**Hand-over after the visit to the sewage works and its contractor**

They need a shut-off valve for sewage, sludge and paper stock: an air-operated wafer knife gate valve, DN80. Their present valves jam on rags and stick half shut. We expect to sell 1,500 a year.

**Pipe**
- Fits between EN 1092 PN16 DN80 flanges: 51 mm between gasket faces, eight M16 bolts on a 160 mm circle, straddling the centre lines. Gasket bore is 89 mm.
- Full 80 mm passage when open.
- Line pressure 16 bar, always from the same side. Tight that way. Body test 24 bar, seat test 17.6 bar.
- Up to 4 bar can come from behind. The valve must still shut, but need not be tight.
- Watery medium with sand and rags, no oil, up to 60 °C. The valves are hosed down.

**Room**
- At most 560 mm above the pipe axis.
- At most 125 mm along the pipe above the flanges, because the next row is close.
- At most 15 kg, so one fitter can lift it.

**Air and control**
- 6 bar at the valve, sometimes 8. G1/2 ports on one side, 8 mm tube.
- Opens or shuts in 2 s or less, about 20 strokes a day for ten years.
- If the air fails at either end of the stroke, it stays there.
- Their M12 proximity switches must show open and shut.

**Service**
- A leak to the outside must be curable with a spanner, with the valve in the line.

**Price**
- The contractor compares offers line by line. Works cost must stay under 250 euros.

**Design reasoning**

**What 16 bar does to a plate across the pipe**

Shut, the blade carries 1.6 MPa over a sealing circle of 88 mm, which is 9.7 kN. Part open is worse for bending, because the blade's lower edge is free and only its sides are held. I treat it as a strip 92 mm long between the middles of its bearings: 1.6 × 92² / 8 × 6 / 7² gives about 207 MPa at 7 mm thick. 304 stainless would do for the wet medium, but it yields at about 210 MPa cold and 185 MPa at 60 °C. So the blade is duplex stainless 1.4462, which still yields only at about 400 MPa at 60 °C, a factor of 1.9. At 6 mm the stress would be 282 MPa and the factor only 1.4, so it is 7 mm thick.

The supply can reach 8 bar, so I rate the cylinder and everything that carries its thrust for 9 bar.

**Resting on one ring, sealing on another**

If rubber alone held the blade, line pressure would crush it and the drag would rise with it. I split the two jobs. A hard slide ring takes the load, and a rubber lip inside it seals.

The slide ring stands 0.3 mm behind the unloaded blade. The lip stands 1 mm into the blade's path. Pressure moves the blade up to 0.3 mm onto the ring, and there the squeeze stops. The ring is 1 mm proud of the iron, so the blade's outlet face stays clear of the body.

Part open, each blade edge bears with 1.6 × 88 / 2 = 70 N per mm on a lap of 3.2 mm, or 22 MPa. Plain PTFE would creep under that. PTFE-filled phenolic bearing laminate, with a compressive strength over 100 MPa, carries it and slides dry.

Tightness is asked one way only, so there is one seat, on the outlet side. A seat on each face would add drag and another recess for sand. Against pressure from behind, two ribs back the blade's inlet face. Low in the chamber, two wedges with 15° ramps keep it against the seat.

The EPDM ring has a foot locked in a body groove and a thin waist, where displaced rubber can go. A pressed-in stainless sleeve with an 80 mm bore stops the foot folding inward. The pipe gasket laps the sleeve's collar by 2.7 mm, so it cannot work out.

**Cutting rags without cutting the seat**

The round tip has a 45° bevel, 3.5 mm, on the inlet side to cut through solids. On the seat side a 20° lead, 5 mm long and 1.8 mm deep, presses the lip back instead of shearing it. Both run out below the packing, which therefore always sees a parallel blade.

**How much cylinder**

Shutting against 16 bar I estimate, with handbook friction:
- slide ring: 8.1 kN × 0.15 = 1.2 kN
- seat lip: 1.6 kN × 0.3 = 0.48 kN
- packing 0.75 kN and cylinder 0.15 kN
- pressure pushing the blade out: 98 × 7 × 1.6 = 1.1 kN

That is 3.7 kN. Opening needs 2.6 kN, with no credit for the outward push.

At 6 bar an 80 mm bore gives 3.0 kN and fails. A 125 mm bore is as wide as the whole allowance along the pipe before it has a wall. A 100 mm bore gives 4.7 kN shutting and 4.4 kN opening, inside caps 111 mm square.

A spring return loses too. The spring would need 3.7 kN to shut, so opening would take 6.3 kN of the 4.4 available. The cylinder is double acting, and friction holds the blade if the air fails.

The stroke is 110 mm. The tip goes from 54 mm below the axis to 56 above, 7 mm clear of the slide ring.

**Carrying the thrust back to the body**

At 9 bar the thrust is 7.1 kN. It returns through the tie rods, lower cap and yoke. A cast yoke needs a pattern and machining at both ends. Two bent plates of 3 mm S235 need no pattern and no milling, and their switch slots are cut with the outline. The cost target decides for plates.

Each plate carries 3.5 kN. Through the slots the web alone has about 160 mm², so 22 MPa. Four M10 bolts at 30 Nm clamp each plate to the body with about 60 kN, which holds 9 kN by friction at 0.15. Four M8 at 20 Nm hold 7.5 kN at the top.

**Keeping the top dry**

Two laminate guides carry two layers of 6 mm PTFE braid with an EPDM cord between. A gland squeezes them with two M10 studs. At 3 Nm each stud pulls 1.5 kN, about 2.2 MPa in the packing. There is 5 mm under the gland flange for retightening, and with the side guards off a spanner goes in between the yoke plates.

**Ends of the stroke**

The piston lands on the lower cap with the tip 3 mm above the groove floor. The clevis thread sets the blade's depth by 2 mm each way, and a lock nut keeps it.

Opening is cushioned over about the last 12 mm: a sleeve enters a seal and the trapped air leaves past a needle. Shutting is not cushioned. The rod bush fills the middle of the lower cap, and the piston is hollowed to pass over it, which saves 12 mm of height.

In the front plate's window a switch sees the clevis screw's head when shut. In the rear plate's window, 90 mm higher, another sees a small steel flag when open.

**Making 1,500 a year**

- Body: ductile iron, sand cast on one core and parted in the blade's plane, then machined and epoxy coated. It needs draft, and gaps that allow 0.12 mm of coat.
- Caps: A356 in gravity dies. The volume can carry steel moulds, and aluminium keeps the mass down.
- Gland: investment cast steel, with an even nose wall.
- Blade: laser cut from 8 mm plate, then milled and ground.
- Yoke plates, side guards and switch flag: laser cut and bent.
- Barrel: drawn aluminium tube, honed and anodised, with lead-in chamfers for the seals.
- Piston, rod, clevis, cushion nut, needle and seat sleeve: turned.
- Tie rods: wire with rolled threads.
- Slide ring and guides: milled from laminate.
- Seat ring: moulded.

Bought: packing, seals, O-rings, wear ring, oil-filled rod bush, shoulder screw, circlip, fasteners and push-in fittings. The bought fasteners are stainless.

**Order of assembly**

1. Pass the slide ring down the blade slot and spring it into its dovetail. Fold in the seat ring and press in the sleeve.
2. Drop in the guides, push the blade home, lay the packing, fit the gland.
3. Build the cylinder, add lock nut and clevis, and set it over the blade. Fit the shoulder screw, flag and nut.
4. Bolt on the rear plate. With the piston down, turn the rod until the tip meets the groove floor, turn back two turns (3 mm), and lock.
5. Bolt on the front plate, slide in and bolt the side guards. Put a test switch in each window, cycle and pressure test. Vent the air, take the test switches out and tag both air ports.

**Check against the brief**

- Flanges, 51 mm gap, bolt circle: met. The upper bolts go into blind M16 threads only 12 mm deep, because the blade slot passes behind them. The tightening torque they can bear has still to be worked out.
- 80 mm passage: met. The sleeve's 80 mm bore is the narrowest place.
- Shutting against 16 bar on 6 bar air: 4.7 kN against 3.7, a factor of 1.27. To be tested, since the friction figures are not measured.
- Rags and paper stock: not shown. At 16 bar 1.0 kN is left for cutting; the force that their rags need must be measured before release, and the bevel or bore changed if it is more.
- Tightness, 24 and 17.6 bar tests: to be tested.
- Shutting against 4 bar from behind: to be tested.
- Height 509 mm of 560, 12.5 kg of 15: met.
- 111 mm of 125 along the pipe: met by the valve itself. A switch facing the flag has only about 30 mm before it passes the limit, and one facing the screw about 40, so both must be short. The buyer has still to say how long theirs are.
- Air up to 8 bar: rated for 9 bar; to be tested, since the cylinder's proof test is still to be done.
- G1/2 ports on one side, 8 mm tube: met.
- 2 s stroke: 6 litres of free air a stroke; to be tested.
- Staying put without air: shut at 16 bar, 2.6 kN of friction against 1.1 kN outward; open, the push is toward the open stop. To be tested.
- Switches: the slots take M12; switching distance to be tested.
- Leak cured in the line: met, with the side guards off and 5 mm of take-up.
- 60 °C: met by the blade, with 207 MPa against about 400. The other parts at 60 °C, hosing and ten years of strokes: to be tested, the epoxy and seat lip first.
- 250 euros: not costed. The plate yoke, drawn barrel and rolled tie rods serve it; the duplex blade and the guards add to the cost. A priced parts list must settle it.

Part open at the full 16 bar the blade is at about half its yield, and every stroke passes through there. The valve remains one for shut-off, not throttling.

Between the yoke plates the moving blade and clevis could crush a hand. A channel of 2 mm steel closes each side, held between the plates' flanges by two through-bolts. It comes off only with the air vented, to reach the gland nuts.

The sight slots are 5.5 mm wide. ISO 13857 asks for 10 mm behind a slot that narrow, and nothing moves within 20 mm. Each plate has only the window that its own switch needs, because a spare one would let a finger in. So would a window still waiting for its switch: a tag on each air port forbids air until both switches are in. Even then an M12 switch leaves about 10 mm of the 22 mm window open, and the flag passes 10 mm behind the plate. A cover for that gap isn't in the model yet and must be added.

Weak spots still open: an empty valve shuts with an uncushioned landing. Its blow on piston and lower cap has to be worked out; if they can't bear it, the lower port needs a throttle. Renewing the seat means taking the valve out of the line, and renewing the slide ring means taking the yoke off too. The buyer has yet to be asked whether that suits.

design.py (build123d, millimetres) builds the pieces and their assembly, and ends with product, the parts list, where each made piece names the folder of its shop programs. Its other words: bodies: what moves as one, the first standing still; joins: how the copies of a body hold; joints: a tree, each at 0 in the pose drawn; holds_by: the pair that keeps a setting, or hand, or load; stops: copies that meet at the end of a range; order: each copy with the way it comes from, and how far; show: about six seconds of the product at work; stands: false if it is held, hung or bolted down; mounted: what a wall, door or bench holds; yearly: how many are made in a year; spec: the ratings, loads, sizes and flows of such a product; tolerances: datums, sizes and fits that matter, by piece. Part 1 of 2:

FILE: design.py
"""Pneumatic wafer knife gate valve, DN80, with a 100 x 110 tie-rod cylinder. It stands shut, inlet toward -y."""
from math import atan, cos, degrees, pi, radians, sin, sqrt, tan

from build123d import *

# Sizes named _Z are heights above the pipe axis.

# Body. Its faces go between EN 1092 PN10/16 DN80 flanges: M16 on a circle of 160
DN, FACE_TO_FACE, RING_D, MOUTH_D, MOUTH_L, MOUTH_EDGE = 80, 51, 130, 86, 5, 1
FLANGE_CIRCLE, FLANGE_ANGLE, LUG_HOLE, LUG_THREAD, LUG_DEPTH = 160, 22.5, 22, 16, 12
LUG_W, LUG_REACH, LUG_SETBACK, LUG_BLEND, NOTCH_R = 37, 84, 1, 14, 6
CHEST_W, CHEST_T, FLARE, FLARE_Z, HEAD_Z, FLARE_R = 112, 26, 4, 58, 80, 40
EAR_X, EAR_Z, EAR_H, EAR_R, FORK_W, STUD_X = 78, 102, 23, 4, 11, 69
WEDGE_ANGLE, WEDGE_W, WEDGE_R, RIB_X, RIB_Z = 33, 11, 44.5, 45, -15  # two wedges low in the inlet, and a guide rib at each side
BODY_DRAFT, CAST_R, RIM_R, FACE_STOCK, CAP_STOCK = 1.5, 3, 5, 2, 1.5
TOP_Z, BOSS_D, EAR_ROOT, NUT_SEAT_D, NUT_SEAT_X, NUT_SEAT_Z = 123, 21, 50, 25, 72, 92.5
CHAMBER_D, SLOT_W, SLOT_T, SLOT_Z, SLOT_LEAD, LAND_STOCK = 108, 102, 11, 26, (10, 15), 1.6  # lead: length, angle
COAT = 0.12  # epoxy on every wetted face of the body; the gaps to blade, rings and guides allow for it
# The milled groove that the blade runs in. Toward the inlet it ends at ribs and wedges, toward the outlet at the land
GROOVE_D, GROOVE_W, GROOVE_R, LAND_Y, RIB_Y, RIB_END, WEDGE_Y = 114, 99.4, 25, 4.8, 4, -30, 3.7
WEDGE_RAMP, RAMP_SPAN = (3, 15), 43  # length and angle; degrees to each side of the bottom
# Slide ring, seat ring and retainer, behind the blade. Line pressure rests the blade on the slide ring, clear of land and retainer
SLIDE_D, SLIDE_Y, SLIDE_T, SLIDE_BARB, SLIDE_PLAY, SLIDE_EDGE, SLIDE_GAP = 97.4, 3.8, 2.5, 1.1, 0.3, 0.2, 5
OUTLET_D, SEAT_D, SEAT_GROOVE_D, SEAT_Y = 83, 88.5, 95, 12.5
LIP_D, LIP_L, LIP_PLAY, SEAT_WAIST_D, SEAT_FOOT_D, SEAT_FOOT_L, SEAT_SQUEEZE, SEAT_R = 88, 2.5, 0.2, 86.4, 92, 2, 1, 1.2
COLLAR_D, COLLAR_L, COLLAR_PLAY, RETAINER_GRIP, RETAINER_Y, RETAINER_NOSE = 95, 3, 0.6, 0.08, 4.5, (0.4, 1.2)
# Blade, ground on both faces. The bevel on its inlet side and the lead on its seat side are crescents that run out before the packing
BLADE_W, BLADE_T, TIP_Z, BEVEL, BEVEL_RISE, LEAD = 98, 7, -5, 3.5, 6, (5, 20)  # lead: length, angle
EDGE_R, PIN_Z, PIN_D, PIN_HOLE, BLADE_HEAD, SHOULDER_Z, BLADE_CORNER = 1.5, 158, 10, 10.1, (30, 11), 146, 8
# Stuffing box and gland. The gland nuts take 3 Nm, which presses the packing with 2.2 MPa; more only drags on the blade
PACKING, CORD_H, GUIDE_H, GUIDE_PLAY, NOSE_IN, NOSE_PLAY, GLAND_PLAY = 6, 3, 11, 0.15, 3, 0.4, 0.7
GLAND_Z, GLAND_H, GLAND_END, GLAND_WAIST, GLAND_R, GLAND_HOLE = 128, 13, (80, 12), (42, 18), 8, 12
STUD_L, STUD_TOP_Z = 75, 156
# Yoke plates. WEB_Y and FLANGE_Y are their inner faces
PLATE_T, BEND_R, PLATE_Z, PLATE_H, WEB_FOOT, PLATE_LEAN = 3, 3, 91, 194, 50, 4.5
WEB_Y, FLANGE_Y, FLANGE_W, PLATE_CORNER, ARCH = 38, 16.5, 19.5, 3, (45, 12.5)
FOOT_BOLT, EAR_BOLT, HEAD_BOLT, LOBE_BOLT = (27.5, 112), (69, 101.5), (25, 275), (53, 275)  # x, z
SENSOR_Z, WINDOW, SWITCH_X, SWITCH_PITCH, SWITCH_SLOT = (153, 243), (22, 12.6), 24, 27, (13, 5.5)
SIGHT_AT, SIGHT_SLOT, GUARD_Z, GUARD_IN, GUARD_D = (-28.5, 196.5), (127, 5.5), (182.5, 243), 12, 9
# Side guards, measured from their lower bolt. Their lock nuts are only nipped up: more would fold the channel in
GUARD_T, GUARD_LEG, GUARD_BASE, GUARD_ENDS, GUARD_NOTCH = 2, 9, 15, (-38, 97), (7.5, 80)
# Cylinder. The tie-rod nuts take 12 Nm. Only the opening stroke is cushioned: the lower cap has no needle
BORE, STROKE, ROD_D, BARREL_D, TIE_SQUARE, TIE_D, TIE_WIRE = 100, 110, 25, 106, 84, 8, 7.14  # 9/32 inch wire
CAP_Z, CAP_W, CAP_H, CAP_R, CAP_EDGE, CAP_DRAFT, CORE_DRAFT = 286, 111, 32, 6, 1, 1, 3
BLOCK_H, LOBE_X, TOP_PORT_Y, NEEDLE_AT = 22, 62, -13, (15, 11)
PORT_D, PORT_PITCH, PORT_DEPTH, PORT_SEAT, PORT_SINK, PORT_CORE = 20.96, 1.814, 14.5, 28, 1.5, (19, 22)  # G1/2 ports, ISO 228
AIRWAY = (10, 50)
LOBE_ROOT, POST_W, POST_ROOT = 42, 18, 14
SPIGOT_D, SPIGOT_H, RIM_D, LEAD_IN = 99.9, 8, 84, (0.9, 2.2)
BARREL_RING, BARREL_GROOVE = (95, 3), (95.2, 2.5, 6.5)  # O-ring; its groove's root, start and end
TIE_IN, TIE_L, NUT_WELL_D, NUT_WELL_H = 16, 205, 20, 13
POCKET, POCKET_AT, POCKET_H = (22, 46), 36, 24
CLEVIS_WELL, WELL_END, ROD_SEAL, SEAL_BEAD, BUSH, BUSH_GRIP = (38, 21), (30, 26), (33, 9), (35, 2.5, 4.5), (35, 20), 0.06
BUSH_BOSS_D, BUSH_BOSS_H, CAP_FLOOR = 46, 52, 10
CUSHION_D, CUSHION_TOP, CUSHION_SEAL, CUSHION_SEAL_AT, DISH_D, DISH_H = 38, 26, (44, 5), -4, 76, 1
NEEDLE_D, NEEDLE_BORE_L, NEEDLE_THREAD, NEEDLE_TAP_L, NEEDLE_ROOM_L, JET_D, JET_L, BLEED = 10, 18, 8, 11, 33, 4, 48, (25, 3)
NEEDLE_SINK, NEEDLE_PLAY, NEEDLE_HEAD, NEEDLE_RING, NEEDLE_GROOVE, NEEDLE_SLOT = 5.5, 0.1, 9, (7, 1.5), (7.5, 4, 6), (1.5, 1.5)
NEEDLE_MOUTH, CIRCLIP_GROOVE, CIRCLIP = (11, 4.5, 60), (11.4, 1.5, 2.6), (8.4, 1, 3)  # DIN 472 circlip 11: bore, thickness, lugs
NEEDLE_NECK, NEEDLE_STEM, NEEDLE_TIP, NEEDLE_SCREW_L, NEEDLE_PITCH = (6.5, 11), (5.5, 24), (2.5, 30), 21, 1  # diameter, end
PISTON_D, PISTON_H, PISTON_WELL, PISTON_RING, PISTON_GROOVE = 99, 33, (50, 13), (90, 5.3), (90.8, 20.5, 26.7)
WEAR_GROOVE, CORE_RING, CORE_GROOVE = (96.8, 5, 15), (14, 2), (14.8, 8, 10.8)
SLEEVE, SLEEVE_NOSE, SLEEVE_FLATS = (34, 22), (1.5, 5), (24, 8)
ROD_PLAY, ROD_NECK, HUB_D, HUB_PLAY, HUB_L, STEM_L, ROD_FLATS = 0.1, (24, 12), 18, 0.05, 16, 52, (21, 10)  # the rod is 24.94 over its chrome
ROD_THREAD, ROD_PITCH, ROD_TAP_L, RELIEF = 16, 1.5, 24, (13.6, 3)  # M16 x 1.5 at both ends of the rod
CLEVIS_D, CLEVIS_AF, CLEVIS_FOOT, CLEVIS_TOP, CLEVIS_END, CLEVIS_GAP, CLEVIS_SLOT, ROD_END = 30, 21, 9, 18, 49, 7.6, 12, 29  # from the pin
PIN_L, PIN_THREAD, PIN_HEAD, PIN_SOCKET = 20, (8, 13), (16, 7), (5, 4)  # ISO 7379 shoulder screw
FLAG_W, FLAG_T, FLAG_STEP, FLAG_END, FLAG_Y = 18, 1.5, 9.5, 29, 28  # step and end are below the pin
FITTING_AF, FITTING_HEX, FITTING_NECK, FITTING_IN, RELEASE, TUBE_D = 22, 4.5, (15, 10), 10, (14.5, 11, 13.5), 8
# Fasteners by thread: across flats, head, nut, washer (bore, outside, thickness), clearance hole
HEX_AF, HEAD_H, NUT_H = {8: 13, 10: 16, 16: 24}, {8: 5.3, 10: 6.4}, {8: 6.8, 10: 8.4, 16: 8}
WASHER, CLEAR, PITCH = {8: (8.4, 16, 1.6), 10: (10.5, 20, 2)}, {8: 9, 10: 11}, {8: 1.25, 10: 1.5, 16: 2}
BOSS_TAP_L, HEAD_TAP_L, BREAK, THREAD_END = 18, 17, 0.5, 1

FACE_Y, CAP_X = FACE_TO_FACE / 2, CAP_W / 2
LUG_X, LUG_Z = FLANGE_CIRCLE / 2 * sin(radians(FLANGE_ANGLE)), FLANGE_CIRCLE / 2 * cos(radians(FLANGE_ANGLE))
AXIS = LUG_REACH * cos(radians(FLANGE_ANGLE)) + LUG_W / 2
BOX = (BLADE_W + 2 * PACKING, BLADE_T + 2 * PACKING, EDGE_R + PACKING)
PACKING_Z = TOP_Z - NOSE_IN - 2 * PACKING - CORD_H
BOX_Z = PACKING_Z - GUIDE_H
BARREL_Z, BARREL_L = CAP_Z + CAP_H, 2 * SPIGOT_H + PISTON_H + STROKE
PISTON_Z, UPPER_Z, ROD_Z = BARREL_Z + SPIGOT_H, BARREL_Z + BARREL_L, PIN_Z + ROD_END
ROD_L = PISTON_Z + PISTON_WELL[1] - ROD_Z
BUSH_AT, ROD_SEAL_AT = BUSH_BOSS_H - BUSH[1], BUSH_BOSS_H - BUSH[1] - ROD_SEAL[1]
PORT_BOSS_X = LOBE_X  # the lower port's boss is flush with the lobe under it
PORTS = ((PORT_BOSS_X, 0, CAP_Z + CAP_H / 2), (CAP_X - PORT_SINK, TOP_PORT_Y, UPPER_Z + CAP_H / 2))
GROOVE_CORNER = GROOVE_W / 2 - GROOVE_R, sqrt((GROOVE_D / 2 - GROOVE_R) ** 2 - (GROOVE_W / 2 - GROOVE_R) ** 2)
SLIDE_FLOOR_Y, RECESS_D = SLIDE_Y + SLIDE_T, SLIDE_D + 2 * SLIDE_PLAY
BEND_SPAN, PLATE_DROP = 2 * BEND_R + PLATE_T, WEB_Y - FLANGE_Y
UP, SIDES = (Align.CENTER, Align.CENTER, Align.MIN), (Rot(), Rot(Z=180))


def pair(x, z):
    return [(x, z), (-x, z)]


def across(y):
    """The plane square to the pipe at y, facing the inlet."""
    return Plane.XZ.offset(-y)


def turned(*points):
    """A solid of revolution about z through (diameter, z) points."""
    with BuildPart() as solid:
        with BuildSketch(Plane.XZ):
            Polygon(*[(d / 2, z) for d, z in points], align=None)
        revolve()
    return solid.part


def ring(bore, outside, start, end):
    return turned((bore, start), (outside, start), (outside, end), (bore, end))


def drill_point(d, angle):
    return d / 2 / tan(radians(angle / 2))


def drilling(*steps):
    """A stepped hole down from z = 0. Each step is (diameter, depth) if its floor is flat, or (diameter, depth, point angle)."""
    points, z = [(0, 0)], 0
    for (d, depth, *angle), (after, *_) in zip(steps, [*steps[1:], (0,)]):
        points += [(d, z), (d, -depth)]
        z = -depth - (drill_point(d - after, *angle) if angle else 0)
    return turned(*points, (0, z))


def tapping(d, depth, pitch=None):
    """The steps of a blind thread and of the tap drill under it."""
    pitch = pitch or PITCH[d]
    return (d, depth), (round(d - pitch, 1), depth + 2.5 * pitch, 140)


def body_outline():
    with BuildSketch() as outline:
        Circle(RING_D / 2)
        for reach, start in ((FLANGE_CIRCLE / 2, 90), (LUG_REACH, 270)):
            with PolarLocations(reach / 2, 2, start - FLANGE_ANGLE, 2 * FLANGE_ANGLE, endpoint=True):
                SlotCenterToCenter(reach, LUG_W)
        roots = [v for v in outline.vertices() if abs(Vector(v).length - RING_D / 2) < 0.01 and abs(v.Y) > 1]
        fillet([v for v in roots if abs(v.X) > LUG_X], LUG_BLEND)
        fillet([v for v in outline.vertices() if abs(v.X) < LUG_W / 4 and abs(v.Y) < RING_D / 2], NOTCH_R)
    return outline.sketch


def body_casting():
    """The outside of the body, before its top and gasket faces are cut. It is parted in the blade's plane."""
    with BuildPart() as wafer:
        with BuildSketch(Plane.XZ):
            add(body_outline())
        extrude(amount=FACE_Y + FACE_STOCK, taper=BODY_DRAFT)
        fillet(wafer.faces().sort_by(Axis.Y)[0].edges(), RIM_R)
        with BuildSketch(across(LUG_SETBACK - FACE_Y)):  # the upper lugs stand back from the gasket face
            with Locations((0, FLANGE_CIRCLE / 2)):
                Rectangle(RING_D, FLANGE_CIRCLE / 2)
            Circle(RING_D / 2 - BREAK, mode=Mode.SUBTRACT)
        extrude(amount=LUG_SETBACK + FACE_STOCK, mode=Mode.SUBTRACT)
        mirror(about=Plane.XZ)
    with BuildPart() as chest:
        with BuildSketch():
            SlotOverall(CHEST_W, CHEST_T)
        extrude(amount=FLARE_Z)
        extrude(chest.faces().sort_by(Axis.Z)[-1], HEAD_Z - FLARE_Z, taper=-degrees(atan(FLARE / (HEAD_Z - FLARE_Z))))
        extrude(chest.faces().sort_by(Axis.Z)[-1], TOP_Z + 2 * CAST_R - HEAD_Z)
        fillet([e for z in (FLARE_Z, HEAD_Z) for e in chest.edges().filter_by_position(Axis.Z, z - 0.1, z + 0.1)], FLARE_R)
    with BuildPart() as bosses:
        with BuildSketch(Plane.XZ):
            with Locations(pair(*FOOT_BOLT)):
                Circle(BOSS_D / 2)
        extrude(amount=WEB_Y, taper=BODY_DRAFT, both=True)
    with BuildPart() as casting:
        add([wafer.part, chest.part, bosses.part])
        fillet(new_edges(wafer.part, chest.part, bosses.part, combined=casting.part), CAST_R)
        with BuildSketch(Plane.XZ):  # ears
            with Locations(pair((EAR_X + EAR_ROOT) / 2, EAR_Z)):
                RectangleRounded(EAR_X - EAR_ROOT, EAR_H, EAR_R)
        extrude(amount=FLANGE_Y, taper=BODY_DRAFT, both=True)
    return casting.part


def body_chamber():
    """The cored room: the inlet chamber between ribs and wedges, and the slot up to the stuffing box."""
    with BuildPart() as room:
        with BuildSketch(Plane.XZ) as chamber:
            Circle(CHAMBER_D / 2)
            with Locations(pair(RIB_X + DN / 2, RIB_Z + DN / 2)):
                RectangleRounded(DN, DN, CAST_R / 2, mode=Mode.SUBTRACT)
            with PolarLocations(WEDGE_R + DN / 2, 2, 270 - WEDGE_ANGLE, 2 * WEDGE_ANGLE, endpoint=True):
                RectangleRounded(DN, WEDGE_W, CAST_R / 2, mode=Mode.SUBTRACT)
            fillet(chamber.vertices().filter_by(lambda v: abs(Vector(v).length - CHAMBER_D / 2) < 0.01), CAST_R)
        extrude(amount=FACE_Y - MOUTH_L, taper=BODY_DRAFT)
        extrude(chamber.sketch, LAND_STOCK - LAND_Y, taper=BODY_DRAFT)
        fillet([e for end in (0, -1) for e in room.faces().sort_by(Axis.Y)[end].edges()], CAST_R - 1)
        with BuildSketch(Plane.XY.offset(SLOT_Z)) as slot:
            SlotOverall(SLOT_W, SLOT_T)
        extrude(amount=TOP_Z - SLOT_Z)
        extrude(slot.sketch, -SLOT_LEAD[0], taper=SLOT_LEAD[1])  # it leads the blade's edges in behind the ribs
        with BuildSketch(across(SLOT_T / 2)):
            Circle(CHAMBER_D / 2 - BREAK)
        extrude(amount=SLOT_T / 2 - LAND_Y + LAND_STOCK, taper=45, mode=Mode.SUBTRACT)
    return room.part


def blade_groove():
    """Its walls guide the blade's edges, and the ribs its inlet face. The wedges' ramps meet that face and press it on the seat."""
    run, slope = WEDGE_RAMP[0] + 1, tan(radians(WEDGE_RAMP[1]))
    with BuildPart() as groove:
        with BuildSketch(across(LAND_Y)) as outline:
            Circle(GROOVE_D / 2)
            Rectangle(GROOVE_W, 2 * GROOVE_D, mode=Mode.INTERSECT)
            fillet(outline.vertices(), GROOVE_R)
        extrude(amount=LAND_Y + WEDGE_Y)
        with BuildSketch(across(-WEDGE_Y)), Locations((0, RIB_END)):
            RectangleRounded(GROOVE_W, GROOVE_CORNER[1] + GROOVE_R - RIB_END, GROOVE_R, align=(Align.CENTER, Align.MIN))
        extrude(amount=RIB_Y - WEDGE_Y)
        with BuildSketch(Plane.ZY.rotated((0, 180 - RAMP_SPAN, 0))), Locations((WEDGE_R + WEDGE_RAMP[0], -WEDGE_Y)):
            Polygon((0, 0), (-run, 0), (-run, -run * slope), align=None)
        revolve(axis=Axis.Y, revolution_arc=2 * RAMP_SPAN)
    return groove.part


def make_body():
    with BuildPart() as body:
        add(body_casting())
        split(bisect_by=Plane.XY.offset(TOP_Z), keep=Keep.BOTTOM)
        add(body_chamber(), mode=Mode.SUBTRACT)
        add(blade_groove(), mode=Mode.SUBTRACT)
        for side in SIDES:
            with Locations(side * Location(across(-FACE_Y))):  # gasket faces
                Box(RING_D, 2 * AXIS, FACE_STOCK, align=UP, mode=Mode.SUBTRACT)
        foot_y, collar_y = SEAT_Y - SEAT_FOOT_L, FACE_Y - COLLAR_L
        with Locations(Rot(X=-90)):  # mouth, the slide ring's dovetail, seat recess and the retainer's seat
            add(turned((0, -FACE_Y), (MOUTH_D + 2 * MOUTH_EDGE, -FACE_Y), (MOUTH_D, MOUTH_EDGE - FACE_Y), (MOUTH_D, LAND_Y - BREAK), (RECESS_D, LAND_Y - BREAK),
                       (RECESS_D, SLIDE_FLOOR_Y - SLIDE_BARB), (RECESS_D + 2 * SLIDE_BARB, SLIDE_FLOOR_Y), (SEAT_D, SLIDE_FLOOR_Y),
                       (SEAT_D, foot_y), (SEAT_GROOVE_D, foot_y), (SEAT_GROOVE_D, SEAT_Y), (OUTLET_D, SEAT_Y), (OUTLET_D, collar_y),
                       (COLLAR_D, collar_y), (COLLAR_D, FACE_Y), (0, FACE_Y)), mode=Mode.SUBTRACT)
        with BuildSketch(Plane.XY.offset(BOX_Z)):  # stuffing box
            RectangleRounded(*BOX)
        extrude(amount=TOP_Z - BOX_Z, mode=Mode.SUBTRACT)
        with BuildSketch(Plane.XY.offset(NUT_SEAT_Z)):  # forks for the gland studs
            with Locations(pair(EAR_X, 0)):
                SlotCenterToCenter(2 * (EAR_X - STUD_X), FORK_W)
        extrude(amount=EAR_H, mode=Mode.SUBTRACT)
        with BuildSketch(Plane.XY.offset(NUT_SEAT_Z)):
            with Locations(pair(EAR_X, 0)):
                SlotCenterToCenter(2 * (EAR_X - NUT_SEAT_X), NUT_SEAT_D)
        extrude(amount=-EAR_R, mode=Mode.SUBTRACT)
        with BuildSketch(Plane.XZ):
            with Locations(pair(LUG_X, -LUG_Z)):
                Circle(LUG_HOLE / 2)
            with Locations(pair(*EAR_BOLT)):
                Circle(10 / 2)
        extrude(amount=FACE_Y, both=True, mode=Mode.SUBTRACT)
        for side in SIDES:
            with Locations(side * Location(across(LUG_SETBACK - FACE_Y))), Locations(pair(LUG_X, LUG_Z)):
                add(drilling((LUG_THREAD, LUG_DEPTH), (LUG_THREAD - PITCH[16], LUG_DEPTH + 1.6 * PITCH[16])), mode=Mode.SUBTRACT)
            with Locations(side * Location(across(-WEB_Y))), Locations(pair(*FOOT_BOLT)):
                add(drilling(*tapping(10, BOSS_TAP_L)), mode=Mode.SUBTRACT)
    return body.part


def make_slide_ring():
    """Its sliding face is z = 0. It is split, springs into the body's dovetail and backs the seat ring's lip, which then keeps it spread."""
    bore, foot = LIP_D + LIP_PLAY, SLIDE_D + 2 * (SLIDE_BARB - SLIDE_EDGE)
    with BuildPart() as slide:
        add(turned((bore, 0), (SLIDE_D, 0), (SLIDE_D, SLIDE_T - SLIDE_BARB), (foot, SLIDE_T - SLIDE_EDGE), (foot, SLIDE_T), (bore, SLIDE_T)))
        chamfer(slide.edges().group_by(Axis.Z)[0], SLIDE_EDGE)
        Box(SLIDE_GAP, SLIDE_D, 4 * SLIDE_T, align=(Align.CENTER, Align.MAX, Align.CENTER), mode=Mode.SUBTRACT)
    return slide.part


def make_seat_ring():
    """Its lip is toward z = 0. The foot locks in the body's groove, and the waist between them leaves room for the squeezed rubber."""
    length = SEAT_Y - BLADE_T / 2 + SEAT_SQUEEZE
    waist, foot = LIP_L + (LIP_D - SEAT_WAIST_D) / 2, length - SEAT_FOOT_L
    with BuildPart() as seat:
        add(turned((OUTLET_D, 0), (LIP_D, 0), (LIP_D, LIP_L), (SEAT_WAIST_D, waist), (SEAT_WAIST_D, foot), (SEAT_FOOT_D, foot), (SEAT_FOOT_D, length), (OUTLET_D, length)))
        fillet(seat.edges().group_by(Axis.Z)[0], SEAT_R)
        fillet(seat.edges().filter_by(GeomType.CIRCLE).filter_by(lambda e: abs(2 * e.radius - SEAT_WAIST_D) < 0.01), BREAK)
    return seat.part


def make_seat_retainer():
    """Pressed in. The pipe gasket (EN 1514-1 DN80, bore 89) laps its collar, so it cannot work out."""
    length, outside = FACE_Y - RETAINER_Y, OUTLET_D + RETAINER_GRIP
    with BuildPart() as retainer:
        add(turned((DN, 0), (outside - 2 * RETAINER_NOSE[0], 0), (outside, RETAINER_NOSE[1]), (outside, length - COLLAR_L), (COLLAR_D - COLLAR_PLAY, length - COLLAR_L), (COLLAR_D - COLLAR_PLAY, length), (DN, length)))
    return retainer.part


def blade_outline():
    """About the centre of the round tip."""
    half, (width, height), shoulder = BLADE_W / 2, BLADE_HEAD, SHOULDER_Z - TIP_Z
    top = PIN_Z - TIP_Z + height
    with BuildSketch() as outline:
        with BuildLine():
            Polyline((half, 0), (half, shoulder), (width / 2, top), (-width / 2, top), (-half, shoulder), (-half, 0))
            ThreePointArc((-half, 0), (0, -half), (half, 0))
        make_face()
        fillet(outline.vertices().filter_by(lambda v: v.Y > 1), BLADE_CORNER)
    return outline.sketch


def make_blade():
    """The seat side is z = 0."""
    bevel_d, lead_d, flare = BLADE_W + 2 * (BEVEL_RISE - BEVEL), BLADE_W + 2 * (BEVEL_RISE - LEAD[0]), 2 * BLADE_T
    with BuildPart() as blade:
        with BuildSketch():
            add(blade_outline())
        extrude(amount=BLADE_T)
        fillet(blade.edges().filter_by(Plane.XY), EDGE_R)
        with Locations((0, BEVEL_RISE)):
            for cone in (turned((bevel_d, BLADE_T), (bevel_d + flare, 0), (bevel_d + flare, BLADE_T)), turned((lead_d, 0), (lead_d + flare, 0), (lead_d + flare, BLADE_T * tan(radians(LEAD[1]))))):
                add(split(cone, Plane.XZ, mode=Mode.PRIVATE), mode=Mode.SUBTRACT)
        with Locations((0, PIN_Z - TIP_Z)):
            Hole(PIN_HOLE / 2)
    return blade.part


def round_blade(outside, inside):
    """The band between two outlines that stand off the blade's section."""
    with BuildSketch() as band:
        for gap, mode in ((outside, Mode.ADD), (inside, Mode.SUBTRACT)):
            RectangleRounded(BLADE_W + 2 * gap, BLADE_T + 2 * gap, EDGE_R + gap, mode=mode)
    return band.sketch


def guide_outline():
    with BuildSketch() as outline:
        add(round_blade(PACKING - COAT - 0.05, GUIDE_PLAY))
        with Locations((0, 0.25)):
            Rectangle(2 * BLADE_W, 2 * BLADE_T + PACKING, align=(Align.CENTER, Align.MAX), mode=Mode.SUBTRACT)
    return outline.sketch


def make_blade_guide():
    """One of two strips under the packing; its ends hook round the blade's edges."""
    with BuildPart() as guide:
        extrude(guide_outline(), GUIDE_H)
    return guide.part


def make_packing(height=PACKING, bulge=0):
    with BuildPart() as packing:
        extrude(round_blade(PACKING + bulge, -bulge), height)
    return packing.part


def make_gland():
    with BuildPart() as gland:
        with BuildSketch() as flange:
            (x1, y1), (x2, y2) = GLAND_END, GLAND_WAIST
            Polygon((x1, -y1), (x1, y1), (x2, y2), (-x2, y2), (-x1, y1), (-x1, -y1), (-x2, -y2), (x2, -y2), align=None)
            fillet(flange.vertices(), GLAND_R)
        extrude(amount=GLAND_H)
        fillet(gland.edges().filter_by(Plane.XY), 1)
        with BuildSketch():
            RectangleRounded(BOX[0] - 2 * NOSE_PLAY, BOX[1] - 2 * NOSE_PLAY, BOX[2] - NOSE_PLAY)
        extrude(amount=TOP_Z - NOSE_IN - GLAND_Z)
        fillet(gland.faces().filter_by(Plane.XY).sort_by(Axis.Z)[1].inner_wires().edges(), 1)
        with BuildSketch():
            RectangleRounded(BLADE_W + 2 * GLAND_PLAY, BLADE_T + 2 * GLAND_PLAY, EDGE_R + GLAND_PLAY)
            with Locations(pair(STUD_X, 0)):
                Circle(GLAND_HOLE / 2)
        extrude(amount=GLAND_H, both=True, mode=Mode.SUBTRACT)
    return gland.part


def on_lean(out, up):
    """A point of the plate, out from the right edge of its web, at a height above its foot."""
    return WEB_FOOT - up * tan(radians(PLATE_LEAN)) + out / cos(radians(PLATE_LEAN)), up


def plate_web(sensor_z):
    with BuildSketch() as web:
        with BuildLine():
            top = on_lean(0, PLATE_H)[0]
            Polyline((ARCH[0], 0), (WEB_FOOT, 0), (top, PLATE_H), (-top, PLATE_H), (-WEB_FOOT, 0), (-ARCH[0], 0))
            ThreePointArc((-ARCH[0], 0), (0, ARCH[1]), (ARCH[0], 0))
        make_face()
        with Locations((0, -PLATE_Z)):
            with Locations(pair(*FOOT_BOLT)):
                Circle(CLEAR[10] / 2, mode=Mode.SUBTRACT)
            with Locations(pair(*HEAD_BOLT)):
                Circle(CLEAR[8] / 2, mode=Mode.SUBTRACT)
            with Locations(SIGHT_AT):
                SlotOverall(*SIGHT_SLOT, rotation=90, mode=Mode.SUBTRACT)
            with Locations((0, sensor_z)):  # the window and fixing slots of one M12 proximity switch
                SlotOverall(*WINDOW, rotation=90, mode=Mode.SUBTRACT)
                with Locations((SWITCH_X, 0)), GridLocations(0, SWITCH_PITCH, 1, 2):
                    SlotOverall(*SWITCH_SLOT, rotation=90, mode=Mode.SUBTRACT)
    return web.sketch


def plate_flange():
    """The right flange, with its holes for a guard."""
    rise = BEND_SPAN * sin(radians(PLATE_LEAN))
    with BuildSketch() as flange:
        Polygon(on_lean(BEND_SPAN, rise), on_lean(BEND_SPAN + FLANGE_W, rise), on_lean(BEND_SPAN + FLANGE_W, PLATE_H + rise), on_lean(BEND_SPAN, PLATE_H + rise), align=None)
        fillet(flange.vertices().sort_by(Axis.X)[1::2], PLATE_CORNER)
        with Locations([on_lean(BEND_SPAN + GUARD_IN, z - PLATE_Z) for z in GUARD_Z]):
            Circle(GUARD_D / 2, mode=Mode.SUBTRACT)
    return flange.sketch


def yoke_plate(sensor_z):
    """A tapering hat section. The web's inner face is z = 0, and y runs up from its foot."""
    wall = BEND_R + PLATE_T / 2
    with BuildPart() as plate:
        with BuildSketch(Pos(WEB_FOOT, 0) * Rot(Z=PLATE_LEAN) * Rot(X=90)):
            with BuildLine():
                FilletPolyline((-1, PLATE_T / 2), (wall, PLATE_T / 2), (wall, PLATE_T / 2 - PLATE_DROP), (BEND_SPAN + 1, PLATE_T / 2 - PLATE_DROP), radius=wall)
            trace(line_width=PLATE_T)
            Rectangle(BEND_SPAN, 3 * PLATE_DROP, align=(Align.MIN, Align.CENTER), mode=Mode.INTERSECT)
        extrude(amount=-PLATE_H / cos(radians(PLATE_LEAN)))
        with BuildSketch(Plane.XY.offset(-PLATE_DROP)):
            add(plate_flange())
            for (x, z), size in ((EAR_BOLT, 10), (LOBE_BOLT, 8)):
                with Locations((x, z - PLATE_Z)):
                    Circle(CLEAR[size] / 2, mode=Mode.SUBTRACT)
        extrude(amount=PLATE_T)
        mirror(about=Plane.YZ)
        extrude(plate_web(sensor_z), PLATE_T, dir=(0, 0, 1))
    return plate.part


def make_front_plate():
    """Its switch shows that the valve is shut."""
    return yoke_plate(SENSOR_Z[0])


def make_rear_plate():
    """Its switch shows that the valve is open."""
    return yoke_plate(SENSOR_Z[1])


def make_side_guard():
    """A channel between the yoke plates' flanges, about its lower bolt. The notch clears the lower cap's lobe."""
    leg, base, (start, end) = FLANGE_Y - GUARD_T / 2, GUARD_BASE - GUARD_T / 2, GUARD_ENDS
    with BuildPart() as guard:
        with BuildSketch(Plane.XY.offset(start)):
            with BuildLine():
                FilletPolyline((-GUARD_LEG, -leg), (base, -leg), (base, leg), (-GUARD_LEG, leg), radius=1.5 * GUARD_T)
            trace(line_width=GUARD_T)
        extrude(amount=end - start)
        with BuildSketch(Plane.XZ):
            with Locations((0, 0), (0, (GUARD_Z[1] - GUARD_Z[0]) / cos(radians(PLATE_LEAN)))):
                Circle(GUARD_D / 2)
            with Locations(GUARD_NOTCH):
                Rectangle(DN, DN, align=(Align.MAX, Align.MIN))
        extrude(amount=WEB_Y, both=True, mode=Mode.SUBTRACT)
    return guard.part


def spigot():
    """It centres the barrel, and stands on z = 0."""
    root, start, end = BARREL_GROOVE
    return turned((0, 0), (SPIGOT_D, 0), (SPIGOT_D, start), (root, start), (root, end), (SPIGOT_D, end), (SPIGOT_D, SPIGOT_H - BREAK), (SPIGOT_D - 2 * BREAK, SPIGOT_H), (0, SPIGOT_H))


def cap_square(height=CAP_H):
    with BuildPart() as square:
        with BuildSketch():
            RectangleRounded(CAP_W, CAP_W, CAP_R)
        extrude(amount=height, taper=CAP_DRAFT)
    return square.part


def tie_places():
    return GridLocations(TIE_SQUARE, TIE_SQUARE, 2, 2)


def head_block():
    """Four posts for the plates' webs and two lobes for their flanges, as cast under the lower cap."""
    with BuildPart() as block:
        with BuildSketch() as plan:
            with GridLocations(2 * HEAD_BOLT[0], WEB_Y + POST_ROOT + CAP_STOCK, 2, 2):
                Rectangle(POST_W, WEB_Y - POST_ROOT + CAP_STOCK)
            with Locations(pair((LOBE_ROOT + LOBE_X) / 2, 0)):
                Rectangle(LOBE_X - LOBE_ROOT, 2 * (FLANGE_Y + CAP_STOCK))
            fillet(plan.vertices(), CAST_R / 2)
        extrude(amount=-BLOCK_H, taper=CAP_DRAFT)
        Box(2 * CAP_W, CAP_W, CAP_FLOOR, align=UP)
        fillet(block.faces().filter_by(Plane.XY).sort_by(Axis.Z)[-2].inner_wires().edges(), CAST_R / 2)
        split(bisect_by=Plane.XY, keep=Keep.BOTTOM)
        with Locations(pair(CAP_X + CAP_W / 2, 0)):  # no blend where the lobes stand out past the square
            Box(CAP_W, CAP_W, 2 * CAST_R, mode=Mode.SUBTRACT)
        extrude(plan.sketch, -BLOCK_H, taper=CAP_DRAFT)
    return block.part


def lower_cap_room():
    """The cored ring round the bush, which the port opens into."""
    with BuildPart() as room:
        depth = CAP_H + SPIGOT_H - CAP_FLOOR
        lean = 2 * tan(radians(CORE_DRAFT))
        add(turned((BUSH_BOSS_D + lean * (BUSH_BOSS_H - CAP_FLOOR), CAP_FLOOR), (RIM_D - lean * depth, CAP_FLOOR), (RIM_D + lean * (BUSH_BOSS_H - CAP_FLOOR - depth), BUSH_BOSS_H), (BUSH_BOSS_D, BUSH_BOSS_H)))
        fillet(room.edges().group_by(Axis.Z)[0], CAST_R)
    return room.part


def port_boss(face_x=PORT_BOSS_X):
    with BuildPart() as boss:
        with BuildSketch(Plane.YZ.offset(face_x)):
            with Locations((0, CAP_H / 2)):
                Circle(PORT_SEAT / 2)
            Trapezoid(PORT_SEAT + CAP_H * tan(radians(2 * CAP_DRAFT)), CAP_H / 2, 90 - 2 * CAP_DRAFT, align=(Align.CENTER, Align.MIN))
        extrude(amount=LOBE_ROOT - face_x)
    return boss.part


def clevis_well():
    """Its conical end leads the rod seal in."""
    d, depth = CLEVIS_WELL
    return turned((0, 0), (d, 0), (d - 2 * depth * tan(radians(CORE_DRAFT)), depth), WELL_END, (0, WELL_END[1]))


def make_lower_cap():
    """The underside of the square is z = 0."""
    with BuildPart() as cap:
        add(head_block())
        with BuildSketch():  # the faces that the plates lie on
            Rectangle(2 * (LOBE_ROOT - CAST_R), 2 * WEB_Y)
            Rectangle(2 * CAP_W, 2 * FLANGE_Y)
        extrude(amount=-BLOCK_H, mode=Mode.INTERSECT)
        add([cap_square(), port_boss()])
        with Locations((0, 0, CAP_H)):
            add(spigot())
            Cylinder(RIM_D / 2 - CAST_R, BUSH_BOSS_H - CAP_H, align=UP)
            with tie_places():
                add(drilling(*tapping(TIE_D, TIE_IN)), mode=Mode.SUBTRACT)
        add([lower_cap_room(), clevis_well()], mode=Mode.SUBTRACT)
        add(turned((0, 0), (ROD_SEAL[0], 0), (ROD_SEAL[0], BUSH_AT), (BUSH[0], BUSH_AT), (BUSH[0], BUSH_BOSS_H - BREAK), (BUSH[0] + 2 * BREAK, BUSH_BOSS_H), (0, BUSH_BOSS_H)), mode=Mode.SUBTRACT)
        with Locations((0, 0, ROD_SEAL_AT)):  # the rod seal snaps into this groove from outside
            add(ring(ROD_D, *SEAL_BEAD), mode=Mode.SUBTRACT)
        with Locations(Pos(PORT_BOSS_X, 0, CAP_H / 2) * Rot(Y=90)):
            add(drilling((PORT_D, PORT_DEPTH), (*PORT_CORE, 140)), mode=Mode.SUBTRACT)
        with BuildSketch(Plane.XZ):
            with Locations(pair(LOBE_BOLT[0], LOBE_BOLT[1] - CAP_Z)):
                Circle(CLEAR[8] / 2)
        extrude(amount=FLANGE_Y, both=True, mode=Mode.SUBTRACT)
        for side in SIDES:
            with Locations(side * Location(across(-WEB_Y))), Locations(pair(HEAD_BOLT[0], HEAD_BOLT[1] - CAP_Z)):
                add(drilling(*tapping(8, HEAD_TAP_L)), mode=Mode.SUBTRACT)
    return cap.part


def upper_cap_casting():
    with BuildPart() as cap:
        add(cap_square())
        fillet(cap.faces().sort_by(Axis.Z)[-1].edges(), CAP_EDGE)
        with BuildSketch(Plane.XY.offset(CAP_H)):
            with PolarLocations(POCKET_AT, 3, 90, 270):
                RectangleRounded(*POCKET, CAP_R)
        extrude(amount=-POCKET_H, taper=CORE_DRAFT, mode=Mode.SUBTRACT)
        fillet(cap.edges().filter_by_position(Axis.Z, CAP_H - POCKET_H - 0.1, CAP_H - POCKET_H + 0.1), CAST_R)
    return cap.part


def make_upper_cap():
    """The barrel's shoulder is z = 0."""
    seal_d, seal_h = CUSHION_SEAL
    with BuildPart() as cap:
        add(upper_cap_casting())
        with Locations(Rot(X=180)):
            add(spigot())
        add(turned((0, -SPIGOT_H), (RIM_D, -SPIGOT_H), (DISH_D, DISH_H - SPIGOT_H), (CUSHION_D, DISH_H - SPIGOT_H), (CUSHION_D, CUSHION_SEAL_AT), (seal_d, CUSHION_SEAL_AT),
                   (seal_d, CUSHION_SEAL_AT + seal_h), (CUSHION_D, CUSHION_SEAL_AT + seal_h), (CUSHION_D, CUSHION_TOP), (0, CUSHION_TOP)), mode=Mode.SUBTRACT)
        with Locations((0, 0, CAP_H)), tie_places():
            add(drilling((NUT_WELL_D, NUT_WELL_H), (CLEAR[8], CAP_H)), mode=Mode.SUBTRACT)
        with Locations(Pos(CAP_X, TOP_PORT_Y, CAP_H / 2) * Rot(Y=90)):
            add(drilling((PORT_SEAT, PORT_SINK), (PORT_D, PORT_SINK + PORT_DEPTH), (*PORT_CORE, 140), (*AIRWAY, 140)), mode=Mode.SUBTRACT)
        with Locations(Pos(CAP_X, *NEEDLE_AT) * Rot(Y=90)):
            add(drilling(NEEDLE_MOUTH, (NEEDLE_D, NEEDLE_BORE_L), (NEEDLE_THREAD, NEEDLE_BORE_L + NEEDLE_TAP_L), (NEEDLE_THREAD - NEEDLE_PITCH, NEEDLE_ROOM_L, 140), (JET_D, JET_L - 0.5, 140)), mode=Mode.SUBTRACT)
            add(ring(NEEDLE_D, CIRCLIP_GROOVE[0], -CIRCLIP_GROOVE[2], -CIRCLIP_GROOVE[1]), mode=Mode.SUBTRACT)
        with Locations((BLEED[0], NEEDLE_AT[0], -SPIGOT_H)):  # the cushion's air leaves through this hole, past the needle
            Cylinder(BLEED[1] / 2, SPIGOT_H + NEEDLE_AT[1], align=UP, mode=Mode.SUBTRACT)
    return cap.part


def make_needle():
    """Its slotted end is z = 0."""
    head, (root, start, end) = NEEDLE_D - NEEDLE_PLAY, NEEDLE_GROOVE
    (neck_d, neck), (stem_d, stem), (tip_d, tip) = NEEDLE_NECK, NEEDLE_STEM, NEEDLE_TIP
    with BuildPart() as needle:
        add(turned((0, 0), (head, 0), (head, -start), (root, -start), (root, -end), (head, -end), (head, BREAK - NEEDLE_HEAD), (head - 2 * BREAK, -NEEDLE_HEAD), (neck_d, -NEEDLE_HEAD), (neck_d, -neck),
                   (NEEDLE_THREAD, -neck), (NEEDLE_THREAD, BREAK - NEEDLE_SCREW_L), (NEEDLE_THREAD - 2 * BREAK, -NEEDLE_SCREW_L), (stem_d, -NEEDLE_SCREW_L), (stem_d, -stem), (tip_d, -tip), (0, -tip)))
        Box(NEEDLE_D, NEEDLE_SLOT[0], 2 * NEEDLE_SLOT[1], mode=Mode.SUBTRACT)
    return needle.part


def make_barrel():
    mouth, lead = BORE + 2 * LEAD_IN[0], LEAD_IN[1]
    with BuildPart() as barrel:
        add(turned((mouth, 0), (BARREL_D, 0), (BARREL_D, BARREL_L), (mouth, BARREL_L), (BORE, BARREL_L - lead), (BORE, lead)))
    return barrel.part


def make_tie_rod():
    """M8 is rolled on both ends; the wire has the thread's pitch diameter."""
    with BuildPart() as rod:
        with Locations((0, 0, 0), (0, 0, TIE_L - TIE_IN)):
            Cylinder(TIE_D / 2, TIE_IN, align=UP)
        Cylinder(TIE_WIRE / 2, TIE_L, align=UP)
        chamfer(rod.edges().sort_by(Axis.Z)[0:1] + rod.edges().sort_by(Axis.Z)[-1:], BREAK)
    return rod.part


def make_piston():
    with BuildPart() as piston:
        Cylinder(PISTON_D / 2, PISTON_H, align=UP)
        Cylinder(PISTON_WELL[0] / 2, PISTON_WELL[1], align=UP, mode=Mode.SUBTRACT)
        Hole(HUB_D / 2)
        chamfer([e for e in piston.edges().filter_by(GeomType.CIRCLE) if e.radius != PISTON_WELL[0] / 2], BREAK)
        for root, start, end in (WEAR_GROOVE, PISTON_GROOVE):
            add(ring(root, BORE, start, end), mode=Mode.SUBTRACT)
    return piston.part


def make_cushion_nut():
    """It clamps the piston on the rod's shoulder, and its sleeve enters the cushion seal."""
    (d, length), (flats, flats_l) = SLEEVE, SLEEVE_FLATS
    nose = d - 2 * SLEEVE_NOSE[0]
    with BuildPart() as nut:
        add(turned((ROD_THREAD, 0), (d, 0), (d, length - SLEEVE_NOSE[1]), (nose, length), (nose, length + flats_l), (ROD_THREAD, length + flats_l)))
        with Locations((0, 0, length)), GridLocations(0, flats + d, 1, 2):
            Box(d, d, flats_l, align=UP, mode=Mode.SUBTRACT)
    return nut.part


def make_piston_rod():
    """The clevis end is z = 0. The spanner flats lie on a neck that passes inside the seal's lips."""
    d, hub, (root, start, end), (relief_d, relief) = ROD_D - ROD_PLAY, HUB_D - HUB_PLAY, CORE_GROOVE, RELIEF
    with BuildPart() as rod:
        add(turned((0, 0), (ROD_NECK[0] - 2 * BREAK, 0), (ROD_NECK[0], BREAK), (ROD_NECK[0], ROD_FLATS[1]), (d, ROD_NECK[1]), (d, ROD_L), (0, ROD_L)))
        with Locations((0, 0, ROD_L)):
            add(turned((0, 0), (hub, 0), (hub, start), (root, start), (root, end), (hub, end), (hub, HUB_L - BREAK), (hub - 2 * BREAK, HUB_L), (relief_d, HUB_L), (relief_d, HUB_L + relief),
                       (ROD_THREAD, HUB_L + relief), (ROD_THREAD, STEM_L - THREAD_END), (ROD_THREAD - 2 * THREAD_END, STEM_L), (0, STEM_L)))
        with Locations(Rot(X=180)):
            add(drilling(*tapping(ROD_THREAD, ROD_TAP_L, ROD_PITCH)), mode=Mode.SUBTRACT)
        with GridLocations(0, ROD_FLATS[0] + ROD_D, 1, 2):
            Box(ROD_D, ROD_D, ROD_FLATS[1], align=UP, mode=Mode.SUBTRACT)
    return rod.part


def make_clevis():
    """About its pin. The stud screws into the rod and sets the blade's depth."""
    relief_d, relief = RELIEF
    with BuildPart() as clevis:
        add(turned((0, -CLEVIS_FOOT), (CLEVIS_D, -CLEVIS_FOOT), (CLEVIS_D, CLEVIS_TOP - 1), (CLEVIS_D - 2, CLEVIS_TOP), (relief_d, CLEVIS_TOP), (relief_d, CLEVIS_TOP + relief),
                   (ROD_THREAD, CLEVIS_TOP + relief), (ROD_THREAD, CLEVIS_END - THREAD_END), (ROD_THREAD - 2 * THREAD_END, CLEVIS_END), (0, CLEVIS_END)))
        Box(2 * CLEVIS_D, CLEVIS_AF, 4 * CLEVIS_END, mode=Mode.INTERSECT)
        Box(2 * CLEVIS_D, CLEVIS_GAP, 2 * CLEVIS_SLOT, mode=Mode.SUBTRACT)
        with Locations(Plane.XZ):
            Hole(PIN_HOLE / 2)
    return clevis.part


def flag_bends():
    """The corners of the flag's middle surface: y, and z from the pin."""
    near, far, step = (CLEVIS_AF + FLAG_T) / 2, FLAG_Y - FLAG_T / 2, -FLAG_STEP - FLAG_T / 2
    return (near, FLAG_W / 2), (near, step), (far, step), (far, -FLAG_END)


def make_flag():
    """The target of the open switch, about the clevis pin. It hangs behind the gland, and stands at the upper window when the valve is open."""
    with BuildPart() as flag:
        with BuildSketch(Plane.YZ):
            with BuildLine():
                FilletPolyline(*flag_bends(), radius=1.5 * FLAG_T)
            trace(line_width=FLAG_T)
        extrude(amount=FLAG_W / 2, both=True)
        fillet(flag.edges().filter_by(Axis.Y).group_by(Axis.Z)[0] + flag.edges().filter_by(Axis.Y).group_by(Axis.Z)[-1], PLATE_CORNER)
        with Locations(Plane.XZ):
            Hole(CLEAR[8] / 2)
    return flag.part


# Bought parts
def hexagon(af, height):
    corner = af / cos(radians(30))
    edge = min(0.4 * (corner - af), height / 4)
    with BuildPart() as head:
        with BuildSketch():
            RegularPolygon(af / 2, 6, major_radius=False)
        extrude(amount=height)
        add(turned((0, 0), (af, 0), (corner + 0.1, edge), (corner + 0.1, height - edge), (af, height), (0, height)), mode=Mode.INTERSECT)
    return head.part


def make_stud(d, length):
    with BuildPart() as stud:
        add(turned((0, 0), (d, 0), (d, 0.6 - length), (d - 1.2, -length), (0, -length)))
    return stud.part


def make_bolt(d, length):
    with BuildPart() as bolt:
        add([hexagon(HEX_AF[d], HEAD_H[d]), make_stud(d, length)])
    return bolt.part


def make_shoulder_screw():
    with BuildPart() as screw:
        Cylinder(PIN_HEAD[0] / 2, PIN_HEAD[1], align=UP)
        chamfer(screw.edges().sort_by(Axis.Z)[-1], BREAK)
        add([make_stud(PIN_D, PIN_L), make_stud(PIN_THREAD[0], PIN_L + PIN_THREAD[1])])
        with BuildSketch(Plane.XY.offset(PIN_HEAD[1])):
            RegularPolygon(PIN_SOCKET[0] / 2, 6, major_radius=False)
        extrude(amount=-PIN_SOCKET[1], mode=Mode.SUBTRACT)
    return screw.part


def make_circlip():
    (bore, thickness, lug), outside = CIRCLIP, CIRCLIP_GROOVE[0]
    with BuildPart() as clip:
        with BuildSketch():
            Circle(outside / 2)
            Circle(bore / 2, mode=Mode.SUBTRACT)
            with PolarLocations((NEEDLE_MOUTH[0] - lug) / 2, 2, -40, 80, endpoint=True):
                Circle(lug / 2)
                Circle(lug / 5, mode=Mode.SUBTRACT)
            Polygon((0, 0), (outside, -outside / 2), (outside, outside / 2), align=None, mode=Mode.SUBTRACT)
        extrude(amount=-thickness)
    return clip.part


def make_nut(d, insert=0):
    with BuildPart() as nut:
        add(hexagon(HEX_AF[d], NUT_H[d]))
        if insert:
            with Locations((0, 0, NUT_H[d])):
                Cone(0.75 * d, 0.64 * d, insert, align=UP)
        Hole(d / 2)
    return nut.part


def make_washer(d):
    bore, outside, thickness = WASHER[d]
    return ring(bore, outside, 0, thickness)


def make_o_ring(bore, cord):
    with BuildPart() as o_ring:
        Torus((bore + cord) / 2, cord / 2)
    return o_ring.part


def make_lip_seal(shaft, groove, width, bite=0.6):
    """Its lip is toward the upper end."""
    return turned((shaft + 1, 0), (groove, 0), (groove + bite, width - 1), (groove, width - 0.3), (shaft + 1, width - 0.3), (shaft - bite, width - 1.5), (shaft, 1))


def make_rod_seal(bite=0.6):
    """Its wiper is z = 0, its bead snaps into the cap, and its sealing lips are at the upper end."""
    (d, width), (bead, start, end) = ROD_SEAL, SEAL_BEAD
    return turned((ROD_D - bite, 0), (ROD_D + 2, 0), (d - 2, start), (bead, start), (bead, end - 1), (d, end), (d + 2 * bite, width - 1), (d, width), (ROD_D + 1, width), (ROD_D - bite, width - 1.5), (ROD_D + 1, start))


def make_rod_bush():
    """ISO 2795. It is pressed in on a mandrel, which leaves its bore at 25 H7."""
    return ring(ROD_D, BUSH[0] + BUSH_GRIP, 0, BUSH[1])


def make_wear_ring():
    root, start, end = WEAR_GROOVE
    with BuildPart() as band:
        add(ring(root, BORE - 0.15, start + 0.15, end - 0.15))
        Box(BORE, 2, PISTON_H, align=(Align.MIN, Align.CENTER, Align.MIN), mode=Mode.SUBTRACT)
    return band.part


def make_fitting():
    neck_d, neck_l = FITTING_NECK
    with BuildPart() as fitting:
        add([hexagon(FITTING_AF, FITTING_HEX), make_stud(PORT_D, FITTING_IN)])
        Cylinder(neck_d / 2, neck_l, align=UP)
        fillet(fitting.edges().sort_by(Axis.Z)[-1], 1)
        with Locations((0, 0, neck_l)):
            add(drilling((TUBE_D + 2.5, 4), (TUBE_D + 4, 6), (TUBE_D, 15), (TUBE_D - 1, neck_l + FITTING_IN)), mode=Mode.SUBTRACT)
    return fitting.part


def make_release_collar():
    d, start, end = RELEASE
    with BuildPart() as collar:
        barb = FITTING_NECK[1] - 4
        add(turned((TUBE_D + 0.2, barb - 2), (TUBE_D + 2.4, barb - 2), (TUBE_D + 3.8, barb), (TUBE_D + 2.4, barb), (TUBE_D + 2.4, start), (d, start), (d, end), (TUBE_D + 0.2, end)))
        fillet(collar.edges().group_by(Axis.Z)[-1], 0.8)
    return collar.part


def at(z, x=0, y=0):
    return Pos(x, y, AXIS + z)


def on_plates(y, place, lift=0):
    """Places on the front plate and then on the rear one, right then left, z outward."""
    return [side * at(z, x, -y - PLATE_T - lift) * Rot(X=90) for side in SIDES for x, z in pair(*place)]


def middle(groove):
    return (groove[1] + groove[2]) / 2

if __name__ == "__main__":
    w8, w10 = WASHER[8][2], WASHER[10][2]
    washer8, washer10, nut8, nut10 = make_washer(8), make_washer(10), make_nut(8), make_nut(10)
    guard, guard_nut = make_side_guard(), make_nut(8, 2.4)
    guard_at = [(on_lean(BEND_SPAN + GUARD_IN, z - PLATE_Z)[0], z) for z in GUARD_Z]
    guide, packing, tie_rod, stud = make_blade_guide(), make_packing(), make_tie_rod(), make_stud(10, STUD_L)
    foot_bolt, ear_bolt, head_bolt, lobe_bolt = make_bolt(10, 20), make_bolt(10, 16), make_bolt(8, 20), make_bolt(8, 55)
    barrel_ring, fitting, collar = make_o_ring(*BARREL_RING), make_fitting(), make_release_collar()
    studs, ties = (STUD_X, -STUD_X), tie_places().local_locations
    ports = [at(z, x, y) * Rot(Y=90) for x, y, z in PORTS]
    needle_place = at(UPPER_Z + NEEDLE_AT[1], CAP_X - NEEDLE_SINK, NEEDLE_AT[0]) * Rot(Y=90)
    well_z = UPPER_Z + CAP_H - NUT_WELL_H
    assembly = Compound(children=[
        at(0) * make_body(),  # Body-1
        at(0, y=SLIDE_Y) * Rot(X=-90) * make_slide_ring(),  # Slide ring-1
        at(0, y=BLADE_T / 2 - SEAT_SQUEEZE) * Rot(X=-90) * make_seat_ring(),  # Seat ring-1
        at(0, y=RETAINER_Y) * Rot(X=-90) * make_seat_retainer(),  # Seat retainer-1
        at(TIP_Z, y=BLADE_T / 2) * Rot(X=90) * make_blade(),  # Blade-1
        *[side * at(BOX_Z) * guide for side in SIDES],  # Blade guide
        *[at(z) * packing for z in (PACKING_Z, PACKING_Z + PACKING + CORD_H)],  # Packing
        at(PACKING_Z + PACKING) * make_packing(CORD_H, 0.5),  # Packing seal-1
        at(GLAND_Z) * make_gland(),  # Gland-1
        *[at(STUD_TOP_Z, x) * stud for x in studs],  # Gland stud
        *[at(z, x) * Rot(Z=90) * nut10 for z in (NUT_SEAT_Z - NUT_H[10], GLAND_Z + GLAND_H + w10) for x in studs],  # Gland nut
        *[at(GLAND_Z + GLAND_H, x) * washer10 for x in studs],  # Washer M10
        at(PLATE_Z, y=-WEB_Y) * Rot(X=90) * make_front_plate(),  # Front plate-1
        SIDES[1] * at(PLATE_Z, y=-WEB_Y) * Rot(X=90) * make_rear_plate(),  # Rear plate-1
        *[place * washer10 for place in on_plates(WEB_Y, FOOT_BOLT) + on_plates(FLANGE_Y, EAR_BOLT)],  # Washer M10
        *[place * washer8 for place in on_plates(WEB_Y, HEAD_BOLT) + on_plates(FLANGE_Y, LOBE_BOLT)],  # Washer M8
        *[place * foot_bolt for place in on_plates(WEB_Y, FOOT_BOLT, w10)],  # Foot bolt
        *[place * ear_bolt for place in on_plates(FLANGE_Y, EAR_BOLT, w10)],  # Ear bolt
        *[place * head_bolt for place in on_plates(WEB_Y, HEAD_BOLT, w8)],  # Head bolt
        *[place * lobe_bolt for place in on_plates(FLANGE_Y, LOBE_BOLT, w8)[2:]],  # Lobe bolt
        *[place * nut8 for place in on_plates(FLANGE_Y, LOBE_BOLT, w8)[:2]],  # Nut M8
        at(CAP_Z) * make_lower_cap(),  # Lower cap-1
        at(CAP_Z + BUSH_AT) * make_rod_bush(),  # Rod bush-1
        at(CAP_Z + ROD_SEAL_AT) * make_rod_seal(),  # Rod seal-1
        at(BARREL_Z) * make_barrel(),  # Barrel-1
        *[at(z) * barrel_ring for z in (BARREL_Z + middle(BARREL_GROOVE), UPPER_Z - middle(BARREL_GROOVE))],  # Barrel O-ring
        at(UPPER_Z) * make_upper_cap(),  # Upper cap-1
        at(UPPER_Z + CUSHION_SEAL_AT + CUSHION_SEAL[1]) * Rot(X=180) * make_lip_seal(SLEEVE[0], *CUSHION_SEAL),  # Cushion seal-1
        needle_place * make_needle(),  # Cushion needle-1
        needle_place * Pos(Z=-middle(NEEDLE_GROOVE)) * make_o_ring(*NEEDLE_RING),  # Needle O-ring-1
        needle_place * Pos(Z=NEEDLE_SINK - CIRCLIP_GROOVE[1]) * make_circlip(),  # Needle circlip-1
        *[at(BARREL_Z - TIE_IN) * place * tie_rod for place in ties],  # Tie rod
        *[at(well_z) * place * washer8 for place in ties],  # Washer M8
        *[at(well_z + w8) * place * nut8 for place in ties],  # Nut M8
        *[place * fitting for place in ports],  # Air fitting
        *[place * collar for place in ports],  # Release collar
        at(ROD_Z) * make_piston_rod(),  # Piston rod-1
        at(ROD_Z + ROD_L + middle(CORE_GROOVE)) * make_o_ring(*CORE_RING),  # Core O-ring-1
        at(PISTON_Z) * make_piston(),  # Piston-1
        at(PISTON_Z + middle(PISTON_GROOVE)) * make_o_ring(*PISTON_RING),  # Piston seal-1
        at(PISTON_Z) * make_wear_ring(),  # Wear ring-1
        at(PISTON_Z + PISTON_H) * make_cushion_nut(),  # Cushion nut, thread lock-1
        at(ROD_Z - NUT_H[16]) * make_nut(ROD_THREAD),  # Lock nut-1
